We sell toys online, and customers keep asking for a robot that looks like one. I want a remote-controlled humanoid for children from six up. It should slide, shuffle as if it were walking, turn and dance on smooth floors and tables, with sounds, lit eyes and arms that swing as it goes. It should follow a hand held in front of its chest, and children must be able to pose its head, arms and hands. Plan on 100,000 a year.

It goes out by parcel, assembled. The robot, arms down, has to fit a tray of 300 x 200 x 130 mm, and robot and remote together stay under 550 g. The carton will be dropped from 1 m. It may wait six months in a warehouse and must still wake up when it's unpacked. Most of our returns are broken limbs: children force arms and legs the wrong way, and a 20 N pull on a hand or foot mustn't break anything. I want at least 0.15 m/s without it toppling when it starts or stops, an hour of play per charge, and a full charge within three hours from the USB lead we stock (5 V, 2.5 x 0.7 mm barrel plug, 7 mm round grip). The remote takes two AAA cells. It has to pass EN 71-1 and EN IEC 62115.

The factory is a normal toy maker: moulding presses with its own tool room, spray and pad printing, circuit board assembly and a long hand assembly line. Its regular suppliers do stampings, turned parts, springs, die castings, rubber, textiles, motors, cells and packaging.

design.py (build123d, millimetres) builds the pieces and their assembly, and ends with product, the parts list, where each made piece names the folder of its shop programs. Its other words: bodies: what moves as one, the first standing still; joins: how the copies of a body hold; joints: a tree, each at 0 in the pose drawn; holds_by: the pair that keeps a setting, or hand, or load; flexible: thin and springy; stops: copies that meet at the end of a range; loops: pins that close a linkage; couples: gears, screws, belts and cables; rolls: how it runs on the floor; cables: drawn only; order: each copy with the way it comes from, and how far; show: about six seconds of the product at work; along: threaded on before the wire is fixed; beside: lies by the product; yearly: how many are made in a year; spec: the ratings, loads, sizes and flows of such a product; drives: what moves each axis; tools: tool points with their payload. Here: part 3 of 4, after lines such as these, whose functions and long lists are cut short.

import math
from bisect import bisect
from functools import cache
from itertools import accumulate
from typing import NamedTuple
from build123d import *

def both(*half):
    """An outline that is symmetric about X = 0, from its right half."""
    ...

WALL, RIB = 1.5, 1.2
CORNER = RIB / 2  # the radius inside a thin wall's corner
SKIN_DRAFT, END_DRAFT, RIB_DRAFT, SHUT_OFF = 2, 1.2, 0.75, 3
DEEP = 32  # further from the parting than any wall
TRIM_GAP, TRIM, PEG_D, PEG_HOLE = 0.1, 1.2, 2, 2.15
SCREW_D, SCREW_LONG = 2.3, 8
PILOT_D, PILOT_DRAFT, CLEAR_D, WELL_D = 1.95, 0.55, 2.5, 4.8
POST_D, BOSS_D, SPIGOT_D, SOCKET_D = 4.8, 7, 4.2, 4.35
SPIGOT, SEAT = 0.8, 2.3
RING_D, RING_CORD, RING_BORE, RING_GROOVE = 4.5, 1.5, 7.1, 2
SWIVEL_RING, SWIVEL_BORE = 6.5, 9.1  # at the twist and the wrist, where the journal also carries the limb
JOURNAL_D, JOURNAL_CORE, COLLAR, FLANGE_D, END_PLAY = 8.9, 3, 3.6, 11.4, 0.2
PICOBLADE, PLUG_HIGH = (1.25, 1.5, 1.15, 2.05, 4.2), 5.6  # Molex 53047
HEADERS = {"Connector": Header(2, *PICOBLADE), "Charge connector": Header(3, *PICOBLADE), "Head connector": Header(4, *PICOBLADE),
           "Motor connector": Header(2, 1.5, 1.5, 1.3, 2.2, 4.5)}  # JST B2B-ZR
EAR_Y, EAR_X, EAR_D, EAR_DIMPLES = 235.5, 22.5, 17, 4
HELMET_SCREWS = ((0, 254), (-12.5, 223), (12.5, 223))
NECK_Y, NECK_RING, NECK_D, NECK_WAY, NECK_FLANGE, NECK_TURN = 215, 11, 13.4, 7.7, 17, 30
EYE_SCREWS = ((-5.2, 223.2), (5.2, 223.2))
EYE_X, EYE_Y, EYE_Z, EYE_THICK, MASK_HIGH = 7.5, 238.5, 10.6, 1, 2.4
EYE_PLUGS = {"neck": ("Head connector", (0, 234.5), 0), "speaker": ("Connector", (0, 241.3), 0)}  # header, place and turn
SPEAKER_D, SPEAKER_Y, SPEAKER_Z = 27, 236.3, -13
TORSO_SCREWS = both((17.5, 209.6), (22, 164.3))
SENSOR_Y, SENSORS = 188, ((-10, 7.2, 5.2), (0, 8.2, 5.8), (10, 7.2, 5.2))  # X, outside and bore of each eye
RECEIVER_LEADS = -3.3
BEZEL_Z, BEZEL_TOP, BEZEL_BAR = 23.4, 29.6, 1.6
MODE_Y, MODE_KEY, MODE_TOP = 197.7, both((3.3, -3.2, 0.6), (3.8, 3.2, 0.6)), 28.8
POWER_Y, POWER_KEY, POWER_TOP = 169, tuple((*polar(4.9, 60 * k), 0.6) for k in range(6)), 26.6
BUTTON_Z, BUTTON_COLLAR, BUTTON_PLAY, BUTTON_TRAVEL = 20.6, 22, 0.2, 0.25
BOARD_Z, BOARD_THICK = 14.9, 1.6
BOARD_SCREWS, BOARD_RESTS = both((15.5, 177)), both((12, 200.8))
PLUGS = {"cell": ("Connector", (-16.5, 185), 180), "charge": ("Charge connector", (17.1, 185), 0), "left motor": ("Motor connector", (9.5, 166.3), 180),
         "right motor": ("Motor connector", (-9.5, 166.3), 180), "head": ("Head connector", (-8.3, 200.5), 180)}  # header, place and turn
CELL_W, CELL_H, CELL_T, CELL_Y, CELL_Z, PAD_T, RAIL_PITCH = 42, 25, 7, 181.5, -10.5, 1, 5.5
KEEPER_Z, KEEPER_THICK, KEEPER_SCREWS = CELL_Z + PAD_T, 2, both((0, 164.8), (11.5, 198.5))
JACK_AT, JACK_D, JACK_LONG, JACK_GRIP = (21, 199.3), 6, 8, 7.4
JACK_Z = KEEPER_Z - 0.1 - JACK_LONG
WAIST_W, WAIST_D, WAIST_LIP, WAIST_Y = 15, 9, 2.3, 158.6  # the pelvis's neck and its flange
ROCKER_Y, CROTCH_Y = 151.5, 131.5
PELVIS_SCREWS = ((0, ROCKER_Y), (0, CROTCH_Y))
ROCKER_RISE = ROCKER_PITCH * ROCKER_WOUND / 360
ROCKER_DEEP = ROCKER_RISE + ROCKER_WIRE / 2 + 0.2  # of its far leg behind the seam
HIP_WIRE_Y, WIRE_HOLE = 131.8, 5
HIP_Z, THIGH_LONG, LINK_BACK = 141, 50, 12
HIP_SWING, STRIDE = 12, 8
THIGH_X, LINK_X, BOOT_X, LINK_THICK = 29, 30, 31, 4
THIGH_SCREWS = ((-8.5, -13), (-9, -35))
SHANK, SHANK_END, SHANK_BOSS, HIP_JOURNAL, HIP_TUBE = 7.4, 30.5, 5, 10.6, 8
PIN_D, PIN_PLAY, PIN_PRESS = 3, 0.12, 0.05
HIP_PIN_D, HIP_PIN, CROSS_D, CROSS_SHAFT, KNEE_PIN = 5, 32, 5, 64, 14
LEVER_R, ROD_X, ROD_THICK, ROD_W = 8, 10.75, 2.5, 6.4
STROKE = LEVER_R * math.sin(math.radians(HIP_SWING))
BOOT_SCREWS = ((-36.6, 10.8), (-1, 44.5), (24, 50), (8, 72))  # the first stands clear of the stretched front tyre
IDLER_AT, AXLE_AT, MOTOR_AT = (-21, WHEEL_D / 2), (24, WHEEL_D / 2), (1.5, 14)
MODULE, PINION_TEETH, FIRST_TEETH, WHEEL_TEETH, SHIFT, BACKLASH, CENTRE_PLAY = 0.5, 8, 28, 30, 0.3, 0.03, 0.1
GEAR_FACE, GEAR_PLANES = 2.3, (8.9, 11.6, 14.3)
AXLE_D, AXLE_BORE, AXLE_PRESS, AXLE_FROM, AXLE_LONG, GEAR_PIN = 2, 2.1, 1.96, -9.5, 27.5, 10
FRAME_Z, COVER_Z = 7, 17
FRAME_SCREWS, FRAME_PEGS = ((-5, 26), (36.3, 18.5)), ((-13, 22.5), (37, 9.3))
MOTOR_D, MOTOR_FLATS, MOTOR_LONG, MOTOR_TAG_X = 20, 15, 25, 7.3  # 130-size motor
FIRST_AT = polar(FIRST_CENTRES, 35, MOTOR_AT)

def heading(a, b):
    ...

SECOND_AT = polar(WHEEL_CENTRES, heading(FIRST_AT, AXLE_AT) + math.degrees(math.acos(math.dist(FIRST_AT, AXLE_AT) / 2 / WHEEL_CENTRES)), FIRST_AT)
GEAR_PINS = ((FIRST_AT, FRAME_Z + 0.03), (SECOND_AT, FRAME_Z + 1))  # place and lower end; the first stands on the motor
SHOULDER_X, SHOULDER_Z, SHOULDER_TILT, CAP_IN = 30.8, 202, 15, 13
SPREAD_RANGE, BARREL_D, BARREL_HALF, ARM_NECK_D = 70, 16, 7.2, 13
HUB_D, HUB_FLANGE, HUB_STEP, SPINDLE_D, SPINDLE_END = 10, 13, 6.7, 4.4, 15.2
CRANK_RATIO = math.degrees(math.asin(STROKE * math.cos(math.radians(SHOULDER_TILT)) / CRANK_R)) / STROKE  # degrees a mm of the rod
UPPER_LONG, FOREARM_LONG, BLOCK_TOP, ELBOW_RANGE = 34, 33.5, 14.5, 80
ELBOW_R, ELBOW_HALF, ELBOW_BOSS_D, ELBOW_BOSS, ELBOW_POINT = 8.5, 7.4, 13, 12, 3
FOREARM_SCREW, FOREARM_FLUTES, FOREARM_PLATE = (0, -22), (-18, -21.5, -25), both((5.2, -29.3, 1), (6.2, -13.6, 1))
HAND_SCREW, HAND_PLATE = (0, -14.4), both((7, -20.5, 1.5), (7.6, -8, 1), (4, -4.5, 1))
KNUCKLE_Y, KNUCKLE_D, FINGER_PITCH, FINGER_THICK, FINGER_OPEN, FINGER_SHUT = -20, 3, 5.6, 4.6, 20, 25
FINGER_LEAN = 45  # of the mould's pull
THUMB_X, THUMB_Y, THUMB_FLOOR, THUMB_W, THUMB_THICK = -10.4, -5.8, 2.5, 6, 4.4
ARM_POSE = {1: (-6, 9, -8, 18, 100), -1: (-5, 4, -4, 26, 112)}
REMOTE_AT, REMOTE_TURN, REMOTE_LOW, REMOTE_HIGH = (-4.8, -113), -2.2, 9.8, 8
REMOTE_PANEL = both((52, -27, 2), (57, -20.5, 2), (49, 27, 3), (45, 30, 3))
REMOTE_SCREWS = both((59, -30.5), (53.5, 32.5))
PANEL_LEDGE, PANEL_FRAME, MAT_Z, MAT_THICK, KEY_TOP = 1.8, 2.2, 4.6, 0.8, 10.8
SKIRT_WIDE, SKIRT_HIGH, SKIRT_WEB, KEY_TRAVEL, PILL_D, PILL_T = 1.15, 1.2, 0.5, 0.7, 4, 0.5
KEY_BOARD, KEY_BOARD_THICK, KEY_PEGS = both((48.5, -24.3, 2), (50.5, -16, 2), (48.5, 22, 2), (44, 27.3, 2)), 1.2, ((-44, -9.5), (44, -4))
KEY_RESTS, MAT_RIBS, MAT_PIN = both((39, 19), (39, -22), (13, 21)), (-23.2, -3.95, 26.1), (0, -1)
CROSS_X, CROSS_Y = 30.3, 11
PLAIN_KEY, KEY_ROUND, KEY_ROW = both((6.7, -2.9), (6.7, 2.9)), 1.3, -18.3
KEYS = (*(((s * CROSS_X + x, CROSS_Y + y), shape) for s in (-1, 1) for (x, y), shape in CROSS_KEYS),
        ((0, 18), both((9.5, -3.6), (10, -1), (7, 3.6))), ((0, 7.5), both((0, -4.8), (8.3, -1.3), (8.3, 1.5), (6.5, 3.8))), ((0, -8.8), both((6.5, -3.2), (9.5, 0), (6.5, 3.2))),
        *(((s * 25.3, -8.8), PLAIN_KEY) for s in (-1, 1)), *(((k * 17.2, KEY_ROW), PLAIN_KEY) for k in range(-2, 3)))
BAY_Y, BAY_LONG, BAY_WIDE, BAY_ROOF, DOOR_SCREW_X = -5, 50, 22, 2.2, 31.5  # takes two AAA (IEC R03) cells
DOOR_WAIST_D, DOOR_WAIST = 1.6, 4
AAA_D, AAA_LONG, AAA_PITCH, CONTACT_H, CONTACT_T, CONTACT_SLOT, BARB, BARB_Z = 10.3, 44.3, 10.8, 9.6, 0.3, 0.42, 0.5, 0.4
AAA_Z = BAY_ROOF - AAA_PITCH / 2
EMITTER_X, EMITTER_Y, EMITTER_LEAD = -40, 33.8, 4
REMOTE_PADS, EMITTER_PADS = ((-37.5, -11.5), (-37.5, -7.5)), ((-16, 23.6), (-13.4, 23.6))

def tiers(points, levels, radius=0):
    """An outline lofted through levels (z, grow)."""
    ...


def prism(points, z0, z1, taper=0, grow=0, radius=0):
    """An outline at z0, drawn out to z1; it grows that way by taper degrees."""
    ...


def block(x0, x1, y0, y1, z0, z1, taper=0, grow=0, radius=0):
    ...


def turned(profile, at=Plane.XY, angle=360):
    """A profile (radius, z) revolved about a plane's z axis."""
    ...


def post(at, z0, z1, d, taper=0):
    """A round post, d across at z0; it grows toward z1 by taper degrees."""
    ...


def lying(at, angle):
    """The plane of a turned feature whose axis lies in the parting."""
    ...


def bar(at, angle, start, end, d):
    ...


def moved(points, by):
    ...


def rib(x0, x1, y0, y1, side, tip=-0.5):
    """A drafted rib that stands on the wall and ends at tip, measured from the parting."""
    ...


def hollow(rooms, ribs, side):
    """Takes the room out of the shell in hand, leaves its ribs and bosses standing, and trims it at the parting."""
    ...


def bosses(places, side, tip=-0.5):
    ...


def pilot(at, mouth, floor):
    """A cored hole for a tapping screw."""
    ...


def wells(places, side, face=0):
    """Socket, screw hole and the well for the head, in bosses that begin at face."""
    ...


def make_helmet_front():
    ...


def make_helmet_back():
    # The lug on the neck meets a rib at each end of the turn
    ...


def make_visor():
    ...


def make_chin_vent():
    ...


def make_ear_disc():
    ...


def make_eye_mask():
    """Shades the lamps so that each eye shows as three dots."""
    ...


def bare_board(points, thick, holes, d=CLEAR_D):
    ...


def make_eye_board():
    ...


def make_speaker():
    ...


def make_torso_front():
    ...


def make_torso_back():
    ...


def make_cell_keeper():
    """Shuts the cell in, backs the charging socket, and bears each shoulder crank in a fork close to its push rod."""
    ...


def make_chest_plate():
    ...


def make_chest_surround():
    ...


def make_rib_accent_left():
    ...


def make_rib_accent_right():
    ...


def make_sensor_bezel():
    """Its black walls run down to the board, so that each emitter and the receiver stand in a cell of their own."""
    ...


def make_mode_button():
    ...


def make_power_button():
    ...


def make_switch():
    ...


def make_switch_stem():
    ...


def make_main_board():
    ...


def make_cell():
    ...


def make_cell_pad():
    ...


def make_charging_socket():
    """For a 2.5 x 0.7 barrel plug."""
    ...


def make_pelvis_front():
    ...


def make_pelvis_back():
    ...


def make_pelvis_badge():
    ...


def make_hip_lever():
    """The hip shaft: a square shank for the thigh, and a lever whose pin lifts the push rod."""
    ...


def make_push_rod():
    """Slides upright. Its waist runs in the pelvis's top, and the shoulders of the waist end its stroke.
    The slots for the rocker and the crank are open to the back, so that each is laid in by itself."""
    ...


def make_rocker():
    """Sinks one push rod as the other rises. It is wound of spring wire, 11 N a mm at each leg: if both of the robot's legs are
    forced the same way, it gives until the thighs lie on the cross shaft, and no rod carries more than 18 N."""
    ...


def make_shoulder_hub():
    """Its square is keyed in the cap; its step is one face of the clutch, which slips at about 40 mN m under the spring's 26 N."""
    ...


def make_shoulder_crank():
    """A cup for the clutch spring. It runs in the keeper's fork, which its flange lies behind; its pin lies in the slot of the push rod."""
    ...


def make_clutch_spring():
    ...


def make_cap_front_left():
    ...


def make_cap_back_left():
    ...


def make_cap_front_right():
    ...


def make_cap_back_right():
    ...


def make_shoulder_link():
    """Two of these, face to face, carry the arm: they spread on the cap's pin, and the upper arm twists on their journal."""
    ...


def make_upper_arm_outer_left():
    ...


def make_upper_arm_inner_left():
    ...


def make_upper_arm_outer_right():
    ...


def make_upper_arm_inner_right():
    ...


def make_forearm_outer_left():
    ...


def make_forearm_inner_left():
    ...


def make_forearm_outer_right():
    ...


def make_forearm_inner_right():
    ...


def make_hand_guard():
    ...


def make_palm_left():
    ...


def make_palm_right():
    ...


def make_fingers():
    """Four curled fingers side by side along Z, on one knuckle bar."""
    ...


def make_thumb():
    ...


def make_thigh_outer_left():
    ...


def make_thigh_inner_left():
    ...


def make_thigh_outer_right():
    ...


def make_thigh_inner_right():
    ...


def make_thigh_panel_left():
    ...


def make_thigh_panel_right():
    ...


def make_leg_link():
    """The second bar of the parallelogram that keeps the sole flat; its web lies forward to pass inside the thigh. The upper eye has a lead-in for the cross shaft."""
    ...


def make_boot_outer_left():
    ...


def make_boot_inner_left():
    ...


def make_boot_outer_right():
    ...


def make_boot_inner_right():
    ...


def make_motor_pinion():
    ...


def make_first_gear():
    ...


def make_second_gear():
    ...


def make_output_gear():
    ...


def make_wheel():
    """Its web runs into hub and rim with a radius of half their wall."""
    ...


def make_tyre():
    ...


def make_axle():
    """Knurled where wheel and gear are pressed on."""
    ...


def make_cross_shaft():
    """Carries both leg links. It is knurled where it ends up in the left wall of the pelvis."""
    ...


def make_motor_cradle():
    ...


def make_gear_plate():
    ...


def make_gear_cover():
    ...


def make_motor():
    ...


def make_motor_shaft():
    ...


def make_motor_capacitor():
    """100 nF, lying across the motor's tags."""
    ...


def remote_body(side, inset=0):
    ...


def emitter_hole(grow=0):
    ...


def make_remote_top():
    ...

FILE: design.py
DOOR = moved(both((DOOR_SCREW_X + 5.5, -BAY_WIDE / 2 - 2, 3), (DOOR_SCREW_X + 5.5, BAY_WIDE / 2 + 2, 3)), (0, BAY_Y))
DOOR_SCREWS = both((DOOR_SCREW_X, BAY_Y))
DOOR_SEAT = 2.1 - REMOTE_LOW


def bay(grow=0):
    """The cells' bay, rounded at its roof and its mouth, the door's recess with a notch for a fingernail, and the pockets for the door's two wells."""
    floor, ledge = -REMOTE_LOW - 1, RIB - REMOTE_LOW + grow
    cells = block(-BAY_LONG / 2, BAY_LONG / 2, BAY_Y - BAY_WIDE / 2, BAY_Y + BAY_WIDE / 2, BAY_ROOF + grow, floor, RIB_DRAFT, grow)
    cells = cells.fillet(CORNER + grow, cells.edges().filter_by(lambda edge: edge.center().Z > floor + 1))
    room = cells.fuse(prism(DOOR, ledge, floor, grow=0.15 + grow))
    room = room.fillet(CORNER, room.faces().filter_by(Plane.XY).sort_by(Axis.Z)[1].inner_wires()[0].edges())
    return [room, block(DOOR_SCREW_X, DOOR_SCREW_X + 7.5, BAY_Y - 4, BAY_Y + 4, ledge, floor, grow=grow, radius=1.5),
            *(post(at, DOOR_SEAT + RIB + grow, floor, BOSS_D + 0.5 + 2 * grow, 1) for at in DOOR_SCREWS)]


def tag_notches():
    """Notches in both ends of the bay: the contacts' barbs snap over their sills, and the tags and wires leave by them."""
    return [block(*sorted((s * (BAY_LONG / 2 + 2), s * (BAY_LONG / 2 - 2.6))), y - 1.4, y + 1.4, BARB_Z - 0.1, DEEP, SHUT_OFF) for s in (1, -1) for y in (BAY_Y - AAA_PITCH / 2, BAY_Y + AAA_PITCH / 2)]


def make_remote_bottom():
    board = MAT_Z - KEY_BOARD_THICK
    with BuildPart() as part:
        add(remote_body(-1))
        # Two notched ribs seat the emitter
        seats = [rib(EMITTER_X - 4, EMITTER_X + 4, EMITTER_Y + y, EMITTER_Y + y + RIB, -1) for y in (1.3, 4.3)]
        hollow([remote_body(-1, WALL)], [*bosses(REMOTE_SCREWS, -1), *seats], -1)
        add([solid & block(-80, 80, -50, 50, 1 - REMOTE_LOW, DEEP) for solid in bay(RIB)])
        add([*(post(at, board, 1 - REMOTE_LOW, 2.4, RIB_DRAFT) for at in KEY_RESTS), *(post(at, board, 1 - REMOTE_LOW, 3.6, RIB_DRAFT) for at in KEY_PEGS)])
        add([*(post(at, board - 1, MAT_Z + MAT_THICK, PEG_D) for at in KEY_PEGS), *(post(at, 2.6, DOOR_SEAT + 2, POST_D, RIB_DRAFT) for at in DOOR_SCREWS)])
        add(bay(), mode=Mode.SUBTRACT)
        # Lips keep the contacts against the ends of the bay
        end, edge = BAY_LONG / 2, BAY_WIDE / 2
        lips = [(*sorted((s * (end - CONTACT_SLOT), s * (end - 1.5))), *sorted((k * (edge - 1.7), k * (edge + 0.5)))) for s in (1, -1) for k in (1, -1)]
        lips += [(CONTACT_SLOT - end, 1.5 - end, -1.7, 1.7), (-end - 0.5, 1 - end, -0.48, 0.48)]
        add([block(x0, x1, BAY_Y + y0, BAY_Y + y1, BAY_ROOF - 7, BAY_ROOF + 0.5, RIB_DRAFT) for x0, x1, y0, y1 in lips])
        add([emitter_hole(), *wells(REMOTE_SCREWS, -1), *tag_notches(), *(pilot(at, DOOR_SEAT, 1.4) for at in DOOR_SCREWS)], mode=Mode.SUBTRACT)
        # Room for the thread of each door screw to back out into
        add([post(at, DOOR_SEAT + DOOR_WAIST, DOOR_SEAT, CLEAR_D, PILOT_DRAFT) for at in DOOR_SCREWS], mode=Mode.SUBTRACT)
    return part.part


def make_battery_door():
    """Its screws are captive (EN IEC 62115): each is wound once through a hole smaller than its thread, and then turns free on its waist."""
    with BuildPart() as part:
        add(prism(DOOR, -REMOTE_LOW + 0.05, RIB - REMOTE_LOW))
        add([post(at, DOOR_SEAT + RIB, 0.5 - REMOTE_LOW, BOSS_D, 1) for at in DOOR_SCREWS])
        with Locations(*(Plane((*at, -REMOTE_LOW), z_dir=(0, 0, -1)) for at in DOOR_SCREWS)):
            CounterBoreHole(PILOT_D / 2, WELL_D / 2, DOOR_SEAT + REMOTE_LOW)
    return part.part


def key_outlines():
    return [moved(shape, at) for at, shape in KEYS]


def key_rooms(grow=0):
    """The hollow under each key's skirt."""
    top, web = MAT_Z + MAT_THICK, SKIRT_WEB * math.hypot(1, SKIRT_WIDE / SKIRT_HIGH) - grow
    return [tiers(points, ((MAT_Z, SKIRT_WIDE - web + 0.1), (top, SKIRT_WIDE - web), (top + SKIRT_HIGH + grow / 2, -web - grow / 2)), KEY_ROUND) for points in key_outlines()]


def make_remote_panel():
    under = REMOTE_HIGH - RIB
    with BuildPart() as part:
        add(prism(REMOTE_PANEL, under, REMOTE_HIGH + 0.2))
        # Three ribs press the mat on the board, and the pin that takes the sprue stands in a hole of it
        tip = MAT_Z + MAT_THICK - 0.1
        add([*(block(-42, 42, y - 0.45, y + 0.45, tip, under + 0.5) for y in MAT_RIBS), post(MAT_PIN, tip, under + 0.5, PEG_D, RIB_DRAFT)])
        add([prism(points, under - 0.2, DEEP, grow=0.25, radius=KEY_ROUND) for points in key_outlines()], mode=Mode.SUBTRACT)
    return part.part


def make_key_mat():
    """Each key stands on a thin slanted skirt, which gives at about 2 N in silicone of 40 Shore A, and carries a carbon pill over its pad."""
    top = MAT_Z + MAT_THICK
    # Grooves underneath let the air out of every key, and two windows leave room for the solder joints
    vents = [*(block(x - 0.4, x + 0.4, -DEEP, DEEP, 0, MAT_Z + 0.3) for x in (-CROSS_X, 0, CROSS_X)), block(-60, 60, KEY_ROW - 0.4, KEY_ROW + 0.4, 0, MAT_Z + 0.3),
             *(block(*sorted((s * (CROSS_X - 12), s * 60)), CROSS_Y - 0.4, CROSS_Y + 0.4, 0, MAT_Z + 0.3) for s in (1, -1))]
    with BuildPart() as part:
        add(prism(KEY_BOARD, MAT_Z, top))
        add([tiers(points, ((top - 0.1, SKIRT_WIDE), (top, SKIRT_WIDE), (top + SKIRT_HIGH, 0), (KEY_TOP - 0.4, -0.1), (KEY_TOP, -0.5)), KEY_ROUND) for points in key_outlines()])
        add([room.cut(post(at, MAT_Z + KEY_TRAVEL + PILL_T, KEY_TOP, PILL_D)) for (at, _), room in zip(KEYS, key_rooms())], mode=Mode.SUBTRACT)
        add(vents[0].fuse(*vents[1:]), mode=Mode.SUBTRACT)
        with BuildSketch(Plane.XY.offset(MAT_Z)):
            for a, b in (REMOTE_PADS, EMITTER_PADS):
                SlotCenterPoint((Vector(a) + Vector(b)) / 2, b, 3)
        extrude(amount=MAT_THICK, mode=Mode.SUBTRACT)
        add([*(post(at, 0, DEEP, PEG_HOLE) for at in KEY_PEGS), post(MAT_PIN, 0, DEEP, PEG_D + 1)], mode=Mode.SUBTRACT)
    return part.part


def make_key_pill():
    return standard(((0, 0), (PILL_D / 2, 0), (PILL_D / 2, PILL_T), (0, PILL_T)))


def make_remote_board():
    return bare_board(KEY_BOARD, KEY_BOARD_THICK, KEY_PEGS, PEG_HOLE + 0.05)


def contact(poles):
    """A plated plate across X = 0, with a pip for each plus pole, a conical spring for each minus pole, and a barb behind each."""
    wide, spring = AAA_PITCH * len(poles) - 1.2 / len(poles), BAY_LONG - AAA_LONG - 0.9
    with BuildPart() as part:
        add(block(0, CONTACT_T, -wide / 2, wide / 2, -CONTACT_H / 2, CONTACT_H / 2))
        for k, pole in enumerate(poles):
            tip = 0.9 if pole == "+" else spring + 0.2
            shape = ((0, 0.1), (2, 0.1), (1.5, tip), (0, tip)) if pole == "+" else ((3.25, 0.1), (3.6, 0.1), (2.2, tip), (0, tip), (0, tip - CONTACT_T), (1.95, tip - CONTACT_T))
            y = (k + 0.5 - len(poles) / 2) * AAA_PITCH
            add(turned(shape, lying((0, y), 0)))
            add(bar((0, y), 0, -1, 0.5, 2.6 if pole == "+" else 5.6), mode=Mode.SUBTRACT)
            add(Plane.XZ * prism(((0.1, BARB_Z - AAA_Z), (-BARB, BARB_Z - AAA_Z), (0.1, CONTACT_H / 2)), -y - 1, -y + 1))
        if len(poles) == 1:
            add(block(0, CONTACT_T, -1, 1, 4, 6.1))
    return part.part


def make_plus_contact():
    return contact("+")


def make_minus_contact():
    return contact("-")


def make_bridge_contact():
    return contact("-+")


# ---------------------------------------------------------------- Standard parts


def standard(profile):
    with BuildPart() as part:
        add(turned(profile))
    return part.part


def screw(long, waist=0):
    r = SCREW_D / 2
    shank = ((r - 0.3, -long), (r, 0.5 - long), (r, -waist), (DOOR_WAIST_D / 2, -waist), (DOOR_WAIST_D / 2, 0)) if waist else ((0.25, -long), (r, 1.84 - long), (r, 0))
    with BuildPart() as part:
        add(turned(((0, -long), *shank, (2.2, 0), (2.2, 1.1), (1.45, 1.9), (0, 1.9))))
        with BuildSketch(Plane.XY.offset(1.9)):
            Rectangle(2.4, 0.55)
            Rectangle(0.55, 2.4)
        extrude(amount=-1.1, mode=Mode.SUBTRACT)
    return part.part


def dowel(d, long):
    return standard(((0, 0), (d * 0.4, 0), (d / 2, d / 10), (d / 2, long - d / 10), (d * 0.4, long), (0, long)))


def o_ring(bore):
    with BuildPart() as part:
        Torus((bore + RING_CORD) / 2, RING_CORD / 2)
    return part.part


def make_cable_sleeve():
    """Slit along its length, it is laid round the four wires to the head."""
    with BuildPart() as part:
        add(turned(((1.15, 0), (NECK_WAY / 2 + 0.15, 0), (NECK_WAY / 2 + 0.15, 4), (1.15, 4)), angle=357))
    return part.part


def make_washer():
    return standard(((1.35, 0), (3, 0), (3, 0.5), (1.35, 0.5)))


def make_aaa_cell():
    r = AAA_D / 2
    return standard(((0, 0), (r - 0.4, 0), (r, 0.5), (r, 42.6), (r - 0.4, 43.1), (1.85, 43.1), (1.85, AAA_LONG), (0, AAA_LONG)))


def make_receiver():
    with BuildPart() as part:
        add([block(-3, 3, -3.8, 3.2, 3.3, 6.5), block(-2.8, 2.8, RECEIVER_LEADS - 0.25, RECEIVER_LEADS + 0.25, 0, 4), post((0, 0), 6, 9, 5)])
        with Locations((0, 0, 9)):
            Sphere(2.5)
    return part.part


def make_emitter():
    with BuildPart() as part:
        add([post((0, 0), 0, 1, 5.8), post((0, 0), 0.5, 6.1, 5), block(-1.5, 1.5, -0.25, 0.25, -EMITTER_LEAD, 0.5)])
        with Locations((0, 0, 6.1)):
            Sphere(2.5)
    return part.part


def connector(header):
    """It hangs under Z = 0, with its poles along X."""
    half, top = (header.poles - 1) * header.pitch / 2 + header.end, 0.2 - header.high
    with BuildPart() as part:
        add(block(-half, half, -header.short, header.long, 0, -header.high))
        add([block(0.4 - half, half - 0.4, 0.4 - header.short, header.long - 0.6, top, -PLUG_HIGH), block(-0.5, 0.5, 1, header.long - 0.1, top, -PLUG_HIGH)])
    return part.part


# ---------------------------------------------------------------- Places. s is 1 on the robot's left and -1 on its right

FRONT, SIDE, SIDES = Plane.XZ.location, Plane.YZ.location, (1, -1)
OVER = {1: Rot(0, 0, 0), -1: Rot(180, 0, 0)}
ABOUT = {1: Rot(0, 0, 0), -1: Rot(0, 180, 0)}
hip = {s: -s * STRIDE for s in SIDES}
lift = {s: -LEVER_R * math.sin(math.radians(hip[s])) for s in SIDES}
thigh = {s: Pos(s * THIGH_X, 0, HIP_Z) * Rot(hip[s], 0, 0) * SIDE for s in SIDES}
link = {s: Pos(s * LINK_X, LINK_BACK, HIP_Z) * Rot(hip[s], 0, 0) * SIDE for s in SIDES}
lever = {s: Pos(0, 0, HIP_Z) * Rot(hip[s], 0, 0) * SIDE * OVER[s] for s in SIDES}
boot = {s: Pos(s * BOOT_X, THIGH_LONG * math.sin(math.radians(hip[s])), 0) * SIDE for s in SIDES}
rod = {s: Pos(s * ROD_X, 0, lift[s]) * SIDE for s in SIDES}
rocker = FRONT * Pos(0, ROCKER_Y, -ROCKER_DEEP) * Rot(0, 0, math.degrees(math.asin(lift[1] / ROD_X)))
shoulder = {s: Pos(s * SHOULDER_X, 0, SHOULDER_Z) * Rot(0, -s * SHOULDER_TILT, 0) for s in SIDES}
inward = {s: Plane((0, 0, 0), (0, 1, 0), (-s, 0, 0)).location for s in SIDES}
crank = {s: shoulder[s] * Rot(CRANK_RATIO * lift[s], 0, 0) * inward[s] for s in SIDES}
swung = {s: shoulder[s] * Rot(ARM_POSE[s][0], 0, 0) for s in SIDES}
hub = {s: swung[s] * inward[s] for s in SIDES}
cap = {s: swung[s] * Pos(s * CAP_IN, 0, 0) * FRONT for s in SIDES}
spread = {s: cap[s] * Rot(0, 0, s * ARM_POSE[s][1]) for s in SIDES}
upper = {s: spread[s] * FRONT.inverse() * Pos(0, 0, -UPPER_LONG) * Rot(0, 0, s * ARM_POSE[s][2]) * SIDE for s in SIDES}
fore = {s: upper[s] * Rot(0, 0, -ARM_POSE[s][3]) for s in SIDES}
palm = {s: fore[s] * Pos(0, -FOREARM_LONG, 0) * Rot(0, s * ARM_POSE[s][4], 0) for s in SIDES}
hand = {s: palm[s] * ABOUT[s] for s in SIDES}
fingers = {s: hand[s] * Plane((0, KNUCKLE_Y, 0), (0, -1, 0), (1, 0, 0)).location * Rot(0, 0, FINGER_LEAN) for s in SIDES}

thumb = {s: hand[s] * Plane((s * THUMB_X, THUMB_Y, 0), (0, -1, 0), (1, 0, 0)).location for s in SIDES}
remote = Pos(*REMOTE_AT, REMOTE_LOW) * Rot(0, 0, REMOTE_TURN)
BOARD_TOP = BOARD_Z + BOARD_THICK
PLUGGED = {name: (kind, FRONT * Pos(*at, z) * Rot(0, 0, turn)) for plugs, z in ((PLUGS, BOARD_Z), (EYE_PLUGS, EYE_Z)) for name, (kind, at, turn) in plugs.items()}


def meshed(angle, at, count, other, other_count):
    """The angle at which a gear at other stands in mesh with one of count teeth."""
    way = heading(at, other)
    return way + 180 + 180 / other_count - (angle - way) * count / other_count


FIRST_ANGLE = meshed(0, MOTOR_AT, PINION_TEETH, FIRST_AT, FIRST_TEETH)
SECOND_ANGLE = meshed(FIRST_ANGLE, FIRST_AT, PINION_TEETH, SECOND_AT, WHEEL_TEETH)
OUTPUT_ANGLE = meshed(SECOND_ANGLE, SECOND_AT, PINION_TEETH, AXLE_AT, WHEEL_TEETH)
GEAR_RATIO = FIRST_TEETH * WHEEL_TEETH**2 / PINION_TEETH**3


def screwed(frame, places, side, seat=SEAT):
    return [frame * Pos(*at, side * seat) * OVER[side] for at in places]


# Each joint's screws, in the order in which they are numbered
SCREWS = {
    "helmet": screwed(FRONT, HELMET_SCREWS, -1), "eyes": screwed(FRONT, EYE_SCREWS, -1, -EYE_Z), "torso": screwed(FRONT, TORSO_SCREWS, -1),
    "board": screwed(FRONT, BOARD_SCREWS, -1, -BOARD_Z),
    "keeper": screwed(FRONT, KEEPER_SCREWS, 1, KEEPER_Z), "pelvis": screwed(FRONT, PELVIS_SCREWS, -1), "remote": screwed(remote, REMOTE_SCREWS, -1),
    **{(name, s): places for s in SIDES for name, places in (
        ("boot", screwed(boot[s], BOOT_SCREWS, -s)), ("gearbox", screwed(boot[s], FRAME_SCREWS, 1, FRAME_Z + WALL + SEAT)),
        ("thigh", screwed(thigh[s], THIGH_SCREWS, -s)), ("hip", screwed(thigh[s], [(0, 0)], s, SHANK_END - THIGH_X + WALL)),
        ("cap", screwed(cap[s], [(0, 0)], -1, BARREL_HALF + 0.15 + SEAT)), ("clutch", screwed(hub[s], [(0, 0)], 1, SPINDLE_END + 0.5)),
        ("elbow", screwed(upper[s], [(0, 0)], -s, ELBOW_HALF + 0.2 + SEAT)), ("forearm", screwed(fore[s], [FOREARM_SCREW], -s)),
        ("hand", screwed(hand[s], [HAND_SCREW], -1, SEAT + RING_CORD / 2)))}}
RINGS = {(name, s): places for s in SIDES for name, places in (
    ("spread", [spread[s] * Pos(0, 0, side * (BARREL_HALF - RING_GROOVE / 2)) for side in (-1, 1)]),
    ("elbow", [upper[s] * Pos(0, 0, s * (RING_GROOVE / 2 - ELBOW_HALF))]), ("fingers", [hand[s] * Pos(*HAND_SCREW)]))}
SWIVELS = {(name, s): [place * Rot(90, 0, 0)] for s in SIDES for name, place in (("twist", upper[s] * Pos(0, BLOCK_TOP - COLLAR / 2, 0)), ("wrist", hand[s] * Pos(0, -COLLAR / 2, 0)))}
SOCKETS = {kind: {name: [place] for name, (its, place) in PLUGGED.items() if its == kind} for kind in HEADERS}


def copies(piece, table):
    """The names of the copies that each entry of a table gives."""
    numbers = iter(range(1, 999))
    return {key: [f"{piece}-{next(numbers)}" for _ in places] for key, places in table.items()}


def each(table, shape):
    return [place * shape for places in table.values() for place in places]


if __name__ == "__main__":
    ear_disc, switch, stem, hip_lever, push_rod, leg_link = make_ear_disc(), make_switch(), make_switch_stem(), make_hip_lever(), make_push_rod(), make_leg_link()
    shoulder_hub, shoulder_crank, clutch_spring, washer, shoulder_link = make_shoulder_hub(), make_shoulder_crank(), make_clutch_spring(), make_washer(), make_shoulder_link()
    hand_guard, finger_block, thumb_piece, cradle, gear_plate, gear_cover = make_hand_guard(), make_fingers(), make_thumb(), make_motor_cradle(), make_gear_plate(), make_gear_cover()
    motor, motor_shaft, capacitor, pinion, first_gear, second_gear = make_motor(), make_motor_shaft(), make_motor_capacitor(), make_motor_pinion(), make_first_gear(), make_second_gear()
    output_gear, wheel, tyre, axle, aaa_cell, gear_pin, knee_pin = make_output_gear(), make_wheel(), make_tyre(), make_axle(), make_aaa_cell(), dowel(AXLE_D, GEAR_PIN), dowel(PIN_D, KNEE_PIN)
    emitter, cell_pad, key_pill, door_screw = make_emitter(), make_cell_pad(), make_key_pill(), screw(SCREW_LONG, DOOR_WAIST)
    assembly = Compound(children=[
        FRONT * make_torso_front(),  # Torso front-1
        FRONT * make_torso_back(),  # Torso back-1
        FRONT * make_chest_plate(),  # Chest plate-1
        FRONT * make_chest_surround(),  # Chest surround-1
        FRONT * make_rib_accent_left(),  # Rib accent left-1
        FRONT * make_rib_accent_right(),  # Rib accent right-1
        FRONT * Pos(0, SENSOR_Y, BEZEL_Z) * make_sensor_bezel(),  # Sensor bezel-1
        FRONT * Pos(0, MODE_Y, BUTTON_Z) * make_mode_button(),  # Mode button-1
        FRONT * Pos(0, POWER_Y, BUTTON_Z) * make_power_button(),  # Power button-1
        FRONT * Pos(0, 0, BOARD_Z) * make_main_board(),  # Main board-1
        *[FRONT * Pos(0, y, BOARD_TOP) * switch for y in (MODE_Y, POWER_Y)],  # Switch
        *[FRONT * Pos(0, y, BOARD_TOP) * stem for y in (MODE_Y, POWER_Y)],  # Switch stem
        *[FRONT * Pos(x, SENSOR_Y, BOARD_TOP + EMITTER_LEAD) * emitter for x, _, _ in SENSORS if x],  # Emitter
        FRONT * Pos(0, SENSOR_Y, BOARD_TOP) * make_receiver(),  # Receiver-1
        *each(SOCKETS["Connector"], connector(HEADERS["Connector"])),  # Connector
        *each(SOCKETS["Charge connector"], connector(HEADERS["Charge connector"])),  # Charge connector
        *each(SOCKETS["Head connector"], connector(HEADERS["Head connector"])),  # Head connector
        *each(SOCKETS["Motor connector"], connector(HEADERS["Motor connector"])),  # Motor connector
        FRONT * Pos(0, CELL_Y, CELL_Z) * make_cell(),  # Battery-1
        *[FRONT * Pos(0, CELL_Y, z) * cell_pad for z in (CELL_Z - CELL_T, KEEPER_Z)],  # Battery pad
        FRONT * make_cell_keeper(),  # Cell keeper-1
        FRONT * Pos(*JACK_AT, JACK_Z) * make_charging_socket(),  # Charging socket-1
        FRONT * make_helmet_front(),  # Helmet front-1
        FRONT * make_helmet_back(),  # Helmet back-1
        FRONT * make_visor(),  # Visor-1
        FRONT * make_chin_vent(),  # Chin vent-1
        *[FRONT * lying((s * EAR_X, EAR_Y), 90 - 90 * s).location * ear_disc for s in SIDES],  # Ear disc
        FRONT * Pos(0, 0, EYE_Z + EYE_THICK) * make_eye_mask(),  # Eye mask-1
        FRONT * Pos(0, 0, EYE_Z) * make_eye_board(),  # Eye board-1
        FRONT * Pos(0, SPEAKER_Y, SPEAKER_Z) * make_speaker(),  # Speaker-1
        Pos(0, 0, NECK_Y + COLLAR / 2) * o_ring(NECK_RING),  # Neck ring-1
        Pos(0, 0, NECK_Y) * make_cable_sleeve(),  # Cable sleeve-1
        FRONT * make_pelvis_front(),  # Pelvis front-1
        FRONT * make_pelvis_back(),  # Pelvis back-1
        FRONT * make_pelvis_badge(),  # Pelvis badge-1
        *[lever[s] * hip_lever for s in SIDES],  # Hip lever
        Pos(-HIP_PIN / 2, 0, HIP_Z) * SIDE * dowel(HIP_PIN_D, HIP_PIN),  # Hip pin-1
        Pos(-CROSS_SHAFT / 2, LINK_BACK, HIP_Z) * SIDE * make_cross_shaft(),  # Cross shaft-1
        *[rod[s] * push_rod for s in SIDES],  # Push rod
        rocker * make_rocker(),  # Rocker-1
        *[hub[s] * shoulder_hub for s in SIDES],  # Shoulder hub
        *[crank[s] * shoulder_crank for s in SIDES],  # Shoulder crank
        *[hub[s] * Pos(0, 0, HUB_STEP + WALL) * clutch_spring for s in SIDES],  # Clutch spring
        *[hub[s] * Pos(0, 0, SPINDLE_END) * washer for s in SIDES],  # Washer
        cap[1] * make_cap_front_left(),  # Cap front left-1
        cap[1] * make_cap_back_left(),  # Cap back left-1
        cap[-1] * make_cap_front_right(),  # Cap front right-1
        cap[-1] * make_cap_back_right(),  # Cap back right-1
        *[spread[s] * ABOUT[side] * shoulder_link for s in SIDES for side in SIDES],  # Shoulder link
        upper[1] * make_upper_arm_outer_left(),  # Upper arm outer left-1
        upper[1] * make_upper_arm_inner_left(),  # Upper arm inner left-1
        upper[-1] * make_upper_arm_outer_right(),  # Upper arm outer right-1
        upper[-1] * make_upper_arm_inner_right(),  # Upper arm inner right-1
        fore[1] * make_forearm_outer_left(),  # Forearm outer left-1
        fore[1] * make_forearm_inner_left(),  # Forearm inner left-1
        fore[-1] * make_forearm_outer_right(),  # Forearm outer right-1
        fore[-1] * make_forearm_inner_right(),  # Forearm inner right-1
        *[hand[s] * hand_guard for s in SIDES],  # Hand guard
        palm[1] * make_palm_left(),  # Palm left-1
        palm[-1] * make_palm_right(),  # Palm right-1
        *[fingers[s] * finger_block for s in SIDES],  # Fingers
        *[thumb[s] * thumb_piece for s in SIDES],  # Thumb
        thigh[1] * make_thigh_outer_left(),  # Thigh outer left-1
        thigh[1] * make_thigh_inner_left(),  # Thigh inner left-1
        thigh[1] * make_thigh_panel_left(),  # Thigh panel left-1
        thigh[-1] * make_thigh_outer_right(),  # Thigh outer right-1
        thigh[-1] * make_thigh_inner_right(),  # Thigh inner right-1
        thigh[-1] * make_thigh_panel_right(),  # Thigh panel right-1
        *[link[s] * leg_link for s in SIDES],  # Leg link
        *[link[s] * Pos(0, -THIGH_LONG, -KNEE_PIN / 2) * knee_pin for s in SIDES],  # Knee pin
        boot[1] * make_boot_outer_left(),  # Boot outer left-1
        boot[1] * make_boot_inner_left(),  # Boot inner left-1
        boot[-1] * make_boot_outer_right(),  # Boot outer right-1
        boot[-1] * make_boot_inner_right(),  # Boot inner right-1
        *[boot[s] * cradle for s in SIDES],  # Motor cradle
        *[boot[s] * gear_plate for s in SIDES],  # Gear plate
        *[boot[s] * gear_cover for s in SIDES],  # Gear cover
        *[boot[s] * Pos(*MOTOR_AT, FRAME_Z) * motor for s in SIDES],  # Motor
        *[boot[s] * Pos(*MOTOR_AT, FRAME_Z) * motor_shaft for s in SIDES],  # Motor shaft
        *[boot[s] * Pos(MOTOR_AT[0], MOTOR_AT[1] + 0.5, FRAME_Z - MOTOR_LONG - 2.85) * capacitor for s in SIDES],  # Motor capacitor
        *[boot[s] * Pos(*MOTOR_AT, GEAR_PLANES[0]) * pinion for s in SIDES],  # Motor pinion
        *[boot[s] * Pos(*FIRST_AT, GEAR_PLANES[0]) * Rot(0, 0, FIRST_ANGLE) * first_gear for s in SIDES],  # First gear
        *[boot[s] * Pos(*SECOND_AT, GEAR_PLANES[1]) * Rot(0, 0, SECOND_ANGLE) * second_gear for s in SIDES],  # Second gear
        *[boot[s] * Pos(*AXLE_AT, GEAR_PLANES[2]) * Rot(0, 0, OUTPUT_ANGLE) * output_gear for s in SIDES],  # Output gear
        *[boot[s] * Pos(*at, foot) * gear_pin for s in SIDES for at, foot in GEAR_PINS],  # Gear pin
        *[boot[s] * Pos(*at, AXLE_FROM) * axle for s in SIDES for at in (AXLE_AT, IDLER_AT)],  # Axle
        *[boot[s] * Pos(*at) * wheel for s in SIDES for at in (AXLE_AT, IDLER_AT)],  # Wheel
        *[boot[s] * Pos(*at) * tyre for s in SIDES for at in (AXLE_AT, IDLER_AT)],  # Tyre
        remote * make_remote_top(),  # Remote top-1
        remote * make_remote_bottom(),  # Remote bottom-1
        remote * make_remote_panel(),  # Remote panel-1
        remote * make_key_mat(),  # Key mat-1
        *[remote * Pos(*at, MAT_Z + KEY_TRAVEL) * key_pill for at, _ in KEYS],  # Key pill
        remote * Pos(0, 0, MAT_Z - KEY_BOARD_THICK) * make_remote_board(),  # Remote board-1
        remote * make_battery_door(),  # Battery door-1
        remote * lying((EMITTER_X, EMITTER_Y), 90).location * emitter,  # Remote emitter-1
        remote * Pos(-BAY_LONG / 2, BAY_Y + AAA_PITCH / 2, AAA_Z) * make_plus_contact(),  # Plus contact-1
        remote * Pos(-BAY_LONG / 2, BAY_Y - AAA_PITCH / 2, AAA_Z) * make_minus_contact(),  # Minus contact-1
        remote * Pos(BAY_LONG / 2, BAY_Y, AAA_Z) * Rot(0, 0, 180) * make_bridge_contact(),  # Bridge contact-1
        *[remote * Pos(s * (AAA_LONG + 0.9 - BAY_LONG / 2), BAY_Y + s * AAA_PITCH / 2, AAA_Z) * Rot(0, -s * 90, 0) * aaa_cell for s in SIDES],  # Cell
        *each(SCREWS, screw(SCREW_LONG)),  # Screw
        *[place * door_screw for place in screwed(remote, DOOR_SCREWS, -1, -DOOR_SEAT)],  # Door screw
        *each(RINGS, o_ring(RING_D)),  # Friction ring
        *each(SWIVELS, o_ring(SWIVEL_RING)),  # Swivel ring
    ])


# ---------------------------------------------------------------- Product

WHITE, BLUE, BLACK, NATURAL = "#f2f2f0 plastic", "#1636a8 plastic", "black plastic", "#e8e4d4 plastic"
NAME, N = {1: "left", -1: "right"}, {1: 1, -1: 2}
screws, rings = copies("Screw", SCREWS), copies("Friction ring", RINGS) | copies("Swivel ring", SWIVELS)
socket = {name: copy for kind in HEADERS for name, (copy,) in copies(kind, SOCKETS[kind]).items()}
sockets = {"main board": [socket[name] for name in PLUGS], "eye board": [socket[name] for name in EYE_PLUGS]}
MOTOR, SWITCH = "130-size brushed DC motor 3.7 V 9000 rpm, with knurled shaft", "tactile switch 6 x 6 x 7"


def made(names, material, finish, **more):
    return {name: {"folder": name.lower().replace(" ", "_"), "material": material, "finish": finish, **more} for name in names}


def handed(*names):
    return [f"{name} {NAME[s]}" for name in names for s in SIDES]


def of(s, *names):
    """The copies on side s of pieces that both sides share, or, where the name ends in a blank, of handed pieces."""
    return [f"{name}{NAME[s]}-1" if name.endswith(" ") else f"{name}-{N[s]}" for name in names]


def pair(s, name):
    return [f"{name}-{2 * N[s] - 1}", f"{name}-{2 * N[s]}"]


def point(frame, x=0, y=0, z=0):
    return list((frame * Pos(x, y, z)).position)


def way(frame, x=0, y=0, z=1):
    return list((frame * Pos(x, y, z)).position - frame.position)


def hinge(name, on, moves, at, axis, **more):
    return {"name": name, "type": "hinge", "on": on, "moves": moves, "at": at, "axis": axis, **more}


def put(names, frame=None, z=1, travel=40, x=0, y=0):
    names = [names] if isinstance(names, str) else names
    return {"put": names, "from": way(frame, x, y, z), "travel": travel} if frame else {"put": names}


def group(name, *steps):
    return {"group": name, "steps": list(steps)}


def side_bodies(s):
    bodies = {
        "thigh": of(s, "Thigh outer ", "Thigh inner ", "Thigh panel ", "Hip lever") + screws["thigh", s] + screws["hip", s],
        "link": of(s, "Leg link"),
        "boot": of(s, "Boot outer ", "Boot inner ", "Knee pin", "Motor cradle", "Gear plate", "Gear cover", "Motor", "Motor capacitor") + pair(s, "Gear pin") + screws["boot", s] + screws["gearbox", s],
        "wheel": [pair(s, name)[0] for name in ("Wheel", "Tyre", "Axle")] + of(s, "Output gear"),
        "idler": [pair(s, name)[1] for name in ("Wheel", "Tyre", "Axle")],
        "second gear": of(s, "Second gear"), "first gear": of(s, "First gear"), "rotor": of(s, "Motor shaft", "Motor pinion"),
        "rod": of(s, "Push rod"), "crank": of(s, "Shoulder crank"),
        "cap": of(s, "Shoulder hub", "Cap front ", "Cap back ", "Clutch spring", "Washer") + screws["cap", s] + screws["clutch", s] + rings["spread", s],
        "shoulder link": pair(s, "Shoulder link") + rings["twist", s],
        "upper arm": of(s, "Upper arm outer ", "Upper arm inner ") + screws["elbow", s] + rings["elbow", s],
        "forearm": of(s, "Forearm outer ", "Forearm inner ") + screws["forearm", s] + rings["wrist", s],
        "hand": of(s, "Hand guard", "Palm ", "Thumb") + screws["hand", s] + rings["fingers", s],
        "fingers": of(s, "Fingers")}
    return {f"{NAME[s]} {name}": names for name, names in bodies.items()}


def side_joints(s):
    n, across, (_, out, _, bent, _) = NAME[s] + " ", [1, 0, 0], ARM_POSE[s]
    clear = {n + "spread": 45}
    return [
        # No motor turns a hip: the floor does, as one boot rolls past the other
        hinge(n + "hip", "torso", n + "thigh", [s * 16.5, 0, HIP_Z], across, range=[-HIP_SWING - hip[s], HIP_SWING - hip[s]], holds_by="load"),
        hinge(n + "knee", n + "thigh", n + "boot", point(thigh[s], 0, -THIGH_LONG), across),
        hinge(n + "link", "torso", n + "link", point(link[s]), across),
        hinge(n + "wheel", n + "boot", n + "wheel", point(boot[s], *AXLE_AT), across),
        hinge(n + "idler", n + "boot", n + "idler", point(boot[s], *IDLER_AT), across),
        hinge(n + "second gear", n + "boot", n + "second gear", point(boot[s], *SECOND_AT, GEAR_PLANES[1]), across),
        hinge(n + "first gear", n + "boot", n + "first gear", point(boot[s], *FIRST_AT, GEAR_PLANES[0]), across),
        hinge(n + "rotor", n + "boot", n + "rotor", point(boot[s], *MOTOR_AT, FRAME_Z), across),
        {"name": n + "rod", "type": "slide", "on": "torso", "moves": n + "rod", "at": [s * ROD_X, 0, WAIST_Y], "axis": [0, 0, 1], "range": [-STROKE - lift[s], STROKE - lift[s]]},
        hinge(n + "shoulder", "torso", n + "crank", point(hub[s], z=HUB_STEP), way(shoulder[s], 1, 0, 0)),
        hinge(n + "clutch", n + "crank", n + "cap", point(hub[s], z=HUB_STEP), way(shoulder[s], 1, 0, 0), holds_by=of(s, "Shoulder crank", "Shoulder hub"), after=clear),
        hinge(n + "spread", n + "cap", n + "shoulder link", point(cap[s]), way(cap[s], z=s), range=[-out, SPREAD_RANGE - out], holds_by=[rings["spread", s][0], pair(s, "Shoulder link")[1]]),
        hinge(n + "twist", n + "shoulder link", n + "upper arm", point(upper[s], 0, BLOCK_TOP - COLLAR / 2), way(upper[s], 0, s, 0), holds_by=rings["twist", s] + of(s, "Upper arm outer "), after=clear),
        hinge(n + "elbow", n + "upper arm", n + "forearm", point(upper[s]), way(upper[s], z=-1), range=[-bent, ELBOW_RANGE - bent], holds_by=rings["elbow", s] + of(s, "Forearm inner ")),
        hinge(n + "wrist", n + "forearm", n + "hand", point(hand[s], 0, -COLLAR / 2), way(hand[s], 0, s, 0), holds_by=rings["wrist", s] + of(s, "Hand guard")),
        hinge(n + "fingers", n + "hand", n + "fingers", point(fingers[s]), way(fingers[s]), range=[-FINGER_OPEN, FINGER_SHUT], holds_by=rings["fingers", s] + of(s, "Fingers"))]


def side_loops(s):
    n = NAME[s] + " "
    return [{"between": [n + "link", n + "boot"], "at": point(link[s], 0, -THIGH_LONG), "axis": [1, 0, 0]},
            {"between": [n + "rod", n + "thigh"], "type": "slot", "at": point(lever[s], -LEVER_R, 0, ROD_X), "axis": [1, 0, 0], "along": [0, 1, 0]},
            {"between": [n + "rod", "rocker"], "type": "slot", "at": point(rocker, s * ROD_X, 0, ROCKER_RISE * (s < 0)), "axis": [0, 1, 0], "along": [1, 0, 0]}]


def side_stops(s):
    n, (_, out, _, bent, _) = NAME[s] + " ", ARM_POSE[s]
    ends = (("rod", (-STROKE - lift[s], STROKE - lift[s]), [*of(s, "Push rod"), "Pelvis back-1"]), ("spread", (-out, SPREAD_RANGE - out), [pair(s, "Shoulder link")[0], *of(s, "Cap front ")]),
            ("elbow", (-bent, ELBOW_RANGE - bent), of(s, "Forearm outer ", "Upper arm outer ")), ("fingers", (-FINGER_OPEN,), of(s, "Fingers", "Hand guard")), ("fingers", (FINGER_SHUT,), of(s, "Fingers", "Palm ")))
    return [{"joint": n + name, "at": at, "between": between} for name, places, between in ends for at in places]


def side_couples(s):
    stages = (("second gear", "wheel", WHEEL_TEETH, "Second gear", "Output gear"), ("first gear", "second gear", WHEEL_TEETH, "First gear", "Second gear"), ("rotor", "first gear", FIRST_TEETH, "Motor pinion", "First gear"))
    n = NAME[s] + " "
    return [*({"follows": n + a, "drive": n + b, "ratio": -count / PINION_TEETH, "between": of(s, *names)} for a, b, count, *names in stages),
            # The crank's pin lies in the rod's slot, so its angle follows a sine
            {"follows": n + "shoulder", "drive": n + "rod", "ratio": CRANK_RATIO, "between": of(s, "Shoulder crank", "Push rod")}]


def side_joins(s):
    return [[*of(s, "Thigh panel ", "Thigh outer "), "glue"], [*of(s, "Thumb", "Palm "), "glue"], [*pair(s, "Shoulder link"), "glue"], [*of(s, "Rib accent "), "Torso front-1", "glue"],
            [*of(s, "Ear disc"), "Helmet front-1", "glue"], [*of(s, "Motor pinion", "Motor shaft"), "press"], [*of(s, "Motor capacitor", "Motor"), "solder"],
            [*of(s, "Upper arm outer ", "Upper arm inner "), "glue"], [*of(s, "Knee pin", "Boot outer "), "press"], [*of(s, "Output gear"), pair(s, "Axle")[0], "press"],
            *([a, b, "press"] for other in ("Axle", "Tyre") for a, b in zip(pair(s, "Wheel"), pair(s, other)))]


def leg_steps(s):
    n, at = NAME[s] + " ", boot[s]
    wheels = [group(f"{n}wheel {k}", put(pair(s, "Wheel")[k]), put(pair(s, "Axle")[k], at), put(pair(s, "Tyre")[k], at)) for k in (0, 1)]
    return [*wheels,
            group(n + "motor", put(of(s, "Motor", "Motor shaft")), put(of(s, "Motor pinion"), at), put(of(s, "Motor capacitor"), at, -1)),
            group(n + "gearbox", put(of(s, "Motor cradle")), put(f"@{n}motor", at), put(f"@{n}wheel 0", at), put(f"@{n}wheel 1", at), put(of(s, "Gear plate"), at), put(pair(s, "Gear pin"), at),
                  *(put(of(s, name), at) for name in ("First gear", "Second gear", "Output gear", "Gear cover")), put(screws["gearbox", s], at)),
            group(n + "thigh", put(of(s, "Thigh outer ")), put(of(s, "Thigh panel "), at, s), put(of(s, "Leg link"), at, -s), put(of(s, "Thigh inner "), at, -s), put(screws["thigh", s], at, -s)),
            group(n + "leg", put(of(s, "Boot outer ")), put(f"@{n}gearbox", at, -s, 60), put(f"@{n}thigh", at, -s), put(of(s, "Knee pin"), at, -s), put(of(s, "Boot inner "), at, -s, 60), put(screws["boot", s], at, -s))]


def arm_steps(s):
    n = NAME[s] + " "
    return [group(n + "forearm", put(of(s, "Forearm outer ")), put(of(s, "Forearm inner "), fore[s], -s), put(screws["forearm", s], fore[s], -s), put(rings["wrist", s], fore[s], 0, y=-1)),
            group(n + "link", put(pair(s, "Shoulder link")[0]), put(pair(s, "Shoulder link")[1], spread[s], -1), put(rings["twist", s], spread[s], 0, y=-1)),
            group(n + "lower arm", put(of(s, "Hand guard")), put(f"@{n}forearm", hand[s], -1), put(rings["fingers", s], hand[s], -1), put(of(s, "Fingers"), hand[s], -1), put(of(s, "Palm "), hand[s], -1), put(screws["hand", s], hand[s], -1), put(of(s, "Thumb"), hand[s], -1)),
            group(n + "free arm", put(of(s, "Upper arm outer ")), put(f"@{n}lower arm", upper[s], -s), put(f"@{n}link", upper[s], -s), put(rings["elbow", s], upper[s], -s), put(of(s, "Upper arm inner "), upper[s], -s), put(screws["elbow", s], upper[s], -s)),
            group(n + "clutch", put(of(s, "Shoulder hub")), *(put(of(s, name), hub[s]) for name in ("Shoulder crank", "Clutch spring", "Washer")), put(screws["clutch", s], hub[s])),
            group(n + "arm", put(of(s, "Cap front ")), put(rings["spread", s][1], cap[s], -1), put(f"@{n}free arm", cap[s], -1), put(f"@{n}clutch", cap[s], -1), put(rings["spread", s][0], cap[s], -1), put(of(s, "Cap back "), cap[s], -1), put(screws["cap", s], cap[s], -1))]


def wire(finish, *stations):
    """A 28 AWG wire through (body, frame, point, direction)."""
    return {"d": 0.9, "finish": finish, "through": [[name, point(frame, *at), way(frame, *toward)] for name, frame, at, toward in stations]}


def leads():
    down, up, back = (0, -1, 0), (0, 1, 0), (0, 0, -1)
    for k, finish in ((1, "red rubber"), (-1, "black rubber")):
        def plug(name, poles=(1, 2), toward=back):
            """Where the wire leaves a plug: the red one at the first of the two poles, the black one at the second."""
            kind, place = PLUGGED[name]
            across = ((HEADERS[kind].poles + 1) / 2 - poles[k < 0]) * HEADERS[kind].pitch
            return "head" if name in EYE_PLUGS else "torso", place, (across, 0, -PLUG_HIGH), toward

        for s in SIDES:
            n, j = NAME[s] + " ", k * s * 0.55
            yield wire(finish, plug(n + "motor"), ("torso", FRONT, (s * 5 + k * 0.55, WAIST_Y + 1, 4.5), down), ("torso", FRONT, (s * 5 + k * 0.55, HIP_Z, 6), down),
                       ("torso", FRONT, (s * 15, HIP_WIRE_Y - j, 0.5), (s, 0, 0)), (n + "thigh", thigh[s], (0, HIP_WIRE_Y - HIP_Z - j, -s * 9), (0, 0, s)),
                       (n + "thigh", thigh[s], (0, -20, s * (j - 3)), down), (n + "thigh", thigh[s], (-2.2, -THIGH_LONG - 7, s * j), down),
                       (n + "boot", boot[s], (1, 64, j - 2), down), (n + "boot", boot[s], (8 + k * 0.6, 42, -13), down),
                       (n + "boot", boot[s], (MOTOR_AT[0] + k * 7, 26.5, -13.5), (k, -1, -0.3)), (n + "boot", boot[s], (MOTOR_AT[0] + k * 12.8, 17.5, -18), (0, -0.6, -1)),
                       (n + "boot", boot[s], (MOTOR_AT[0] + k * (MOTOR_TAG_X + 0.15), MOTOR_AT[1] + 1, FRAME_Z - MOTOR_LONG - 2.9), (-k, 0, 0)))
        yield wire(finish, plug("cell"), ("torso", FRONT, (-CELL_W / 2 - 3.5, CELL_Y + 6.5 + k * 0.62, KEEPER_Z), back), ("torso", FRONT, (-CELL_W / 2, CELL_Y + 6.5 + k * 0.62, CELL_Z - CELL_T / 2), (1, 0, 0)))
        tag_x, tag_z = JACK_AT[0] + k * 1.5, JACK_Z + JACK_LONG + 1.5
        yield wire(finish, plug("charge", (1, 3)), ("torso", FRONT, (22 + k * 0.55, 189, -1), (0, 1, -2)), ("torso", FRONT, (21.6 + k * 0.9, 196, tag_z + 2.2), up), ("torso", FRONT, (tag_x, JACK_AT[1], tag_z), (0, 1, -2)))
        for poles, s in (((1, 2), -1), ((3, 4), 1)):
            yield wire(finish, plug("head", poles), *(("torso", FRONT, (k * 0.48, NECK_Y + y, -s * 0.48), up) for y in (-3, 5)), plug("neck", poles, (0, 0, 1)))
        yield wire(finish, plug("speaker"), ("head", FRONT, (k * 3, SPEAKER_Y + 5, SPEAKER_Z + 5), back))
        under, pad = MAT_Z - KEY_BOARD_THICK, REMOTE_PADS[k > 0]
        tag = [("torso", remote, (x, BAY_Y + k * AAA_PITCH / 2, BAY_ROOF - 0.4), (-1, 0, 0)) for x in (0.3 - BAY_LONG / 2, -DOOR_SCREW_X)]
        yield wire(finish, *tag, ("torso", remote, (*pad, under), (0, -1, 1)))
        yield wire(finish, ("torso", remote, (EMITTER_X, EMITTER_Y - EMITTER_LEAD, k * 1.2), down), ("torso", remote, (EMITTER_X + 12, 26, k * 0.6 - 1), (1, 0, 0)), ("torso", remote, (*EMITTER_PADS[k < 0], under), (0, 0, 1)))


OPTICS = ["Emitter-1", "Emitter-2", "Receiver-1"]
PILLS = [f"Key pill-{k + 1}" for k in range(len(KEYS))]

product = {
    "name": "Remote control humanoid toy robot",
    "yearly": 100000,
    "pieces": {
        **made(["Torso front", "Torso back", "Helmet front", "Helmet back", "Pelvis front", "Pelvis back", "Shoulder link", "Fingers", "Thumb", "Remote top", "Remote bottom", "Battery door", "Cell keeper",
                *handed("Upper arm outer", "Upper arm inner", "Forearm outer", "Forearm inner", "Palm", "Thigh outer", "Thigh inner", "Boot outer", "Boot inner")], "ABS", WHITE),
        **made(["Hand guard", *handed("Cap front", "Cap back", "Rib accent", "Thigh panel")], "ABS", BLUE),
        **made(["Mode button", "Power button", "Chin vent"], "ABS", "#2a62b8 plastic"),
        **made(["Sensor bezel", "Eye mask"], "ABS", BLACK),
        **made(["Remote panel"], "ABS", "#30343c plastic"),
        **made(["Chest plate", "Ear disc"], "ABS", "#c9ccd0 paint"),
        **made(["Chest surround", "Pelvis badge"], "ABS", "#85878a paint"),
        **made(["Visor"], "PC", "#0c0a0c plastic"),
        **made(["Hip lever", "Push rod", "Shoulder hub", "Shoulder crank", "Motor pinion", "First gear", "Second gear", "Output gear", "Motor cradle", "Gear plate", "Gear cover"], "acetal (POM)", NATURAL),
        **made(["Leg link", "Wheel"], "acetal (POM)", BLACK),
        **made(["Tyre"], "TPE", "black rubber"),
        **made(["Key mat"], "silicone", "black rubber"),
        **made(["Axle", "Cross shaft"], "cold-heading steel C10C", "nickel"),
        **made(["Clutch spring", "Rocker"], "spring steel", "steel"),
        **made(["Main board", "Eye board", "Remote board"], "FR4", "green"),
        "Screw": {"bought": f"TAPPING {SCREW_D}x{SCREW_LONG}"},
        "Door screw": {"bought": f"captive tapping screw {SCREW_D} x {SCREW_LONG}, waisted shank, pan head", "finish": "zinc steel", "material": "steel", "grams": 0.35,
                       "threads": [{"male": True, "d": SCREW_D, "pitch": -1, "from": [0, 0, -DOOR_WAIST], "to": [0, 0, -SCREW_LONG]}]},
        "Key pill": {"bought": f"conductive carbon pill {PILL_D} x {PILL_T}, under 100 ohm", "finish": "black rubber", "material": "silicone", "grams": 0.01},
        "Washer": {"bought": "ISO7089 M2.5"},
        "Gear pin": {"bought": f"ISO2338 {AXLE_D}x{GEAR_PIN}"},
        "Knee pin": {"bought": f"ISO2338 {PIN_D}x{KNEE_PIN}"},
        "Hip pin": {"bought": f"ISO2338 {HIP_PIN_D}x{HIP_PIN}"},
        "Friction ring": {"bought": f"ORING {RING_D}x{RING_CORD}"},
        "Swivel ring": {"bought": f"ORING {SWIVEL_RING}x{RING_CORD}"},
        "Neck ring": {"bought": f"ORING {NECK_RING}x{RING_CORD}"},
        "Cell": {"bought": "CELL AAA"},
        **{name: {"bought": "infrared LED 5 mm 940 nm 100 mA", "finish": "#20222e plastic", "material": "epoxy", "grams": 0.25} for name in ("Emitter", "Remote emitter")},
        "Receiver": {"bought": "infrared receiver module 38 kHz 3.3 V", "finish": BLACK, "material": "epoxy", "grams": 0.3},
        "Motor": {"bought": MOTOR, "finish": "zinc steel", "material": "steel", "grams": 15.5},
        "Motor shaft": {"bought": MOTOR, "finish": "steel", "material": "steel", "grams": 2.3},
        "Motor capacitor": {"bought": "ceramic capacitor 100 nF 50 V", "finish": "#c07a30 plastic", "material": "ceramic", "grams": 0.1},
        "Switch": {"bought": SWITCH, "finish": BLACK, "material": "PA6", "grams": 0.2},
        "Switch stem": {"bought": SWITCH, "finish": BLACK, "material": "PA6", "grams": 0.1},
        **{name: {"bought": f"PicoBlade 1.25 mm {HEADERS[name].poles}-pole header with keyed plug, {amps} A on 28 AWG", "finish": NATURAL, "material": "PA6", "grams": grams}
           for name, amps, grams in (("Connector", 2, 0.1), ("Charge connector", 1, 0.15), ("Head connector", 1, 0.2))},
        "Motor connector": {"bought": "JST ZH 1.5 mm 2-pole header with keyed plug, 1 A", "finish": NATURAL, "material": "PA6", "grams": 0.15},

        # The thermistor belongs to the cell's own protection circuit, so the cell has two leads
        "Battery": {"bought": "lithium polymer cell 702540, 3.7 V 0.65 Ah, with protection circuit and thermistor", "finish": "aluminium", "material": "aluminium", "grams": 15},
        "Cable sleeve": {"bought": "silicone tube 3 x 8, cut 4 long and slit", "finish": "black rubber", "material": "silicone", "grams": 0.2},
        "Battery pad": {"bought": "double-sided foam tape 1 mm", "finish": "grey foam", "material": "foam", "grams": 0.1},
        "Charging socket": {"bought": "DC socket 2.5 x 0.7, 5 V 1 A", "finish": BLACK, "material": "PA6", "grams": 0.5},
        "Speaker": {"bought": "speaker 27 mm 8 ohm 0.5 W", "finish": "zinc steel", "material": "steel", "grams": 6},
        **{f"{name} contact": {"bought": f"AAA battery contact, {name.lower()}, nickel-plated spring steel", "finish": "nickel", "material": "spring steel", "grams": grams, "flexible": name != "Plus"} for name, grams in (("Plus", 0.25), ("Minus", 0.35), ("Bridge", 0.6))}},
    "bodies": {"torso": ["Torso front-1"],
               "head": ["Helmet front-1", "Helmet back-1", "Visor-1", "Chin vent-1", "Ear disc-1", "Ear disc-2", "Eye mask-1", "Eye board-1", "Speaker-1", *sockets["eye board"], *screws["helmet"], *screws["eyes"]],
               "mode button": ["Mode button-1", "Switch stem-1"], "power button": ["Power button-1", "Switch stem-2"], "rocker": ["Rocker-1"], **side_bodies(1), **side_bodies(-1)},
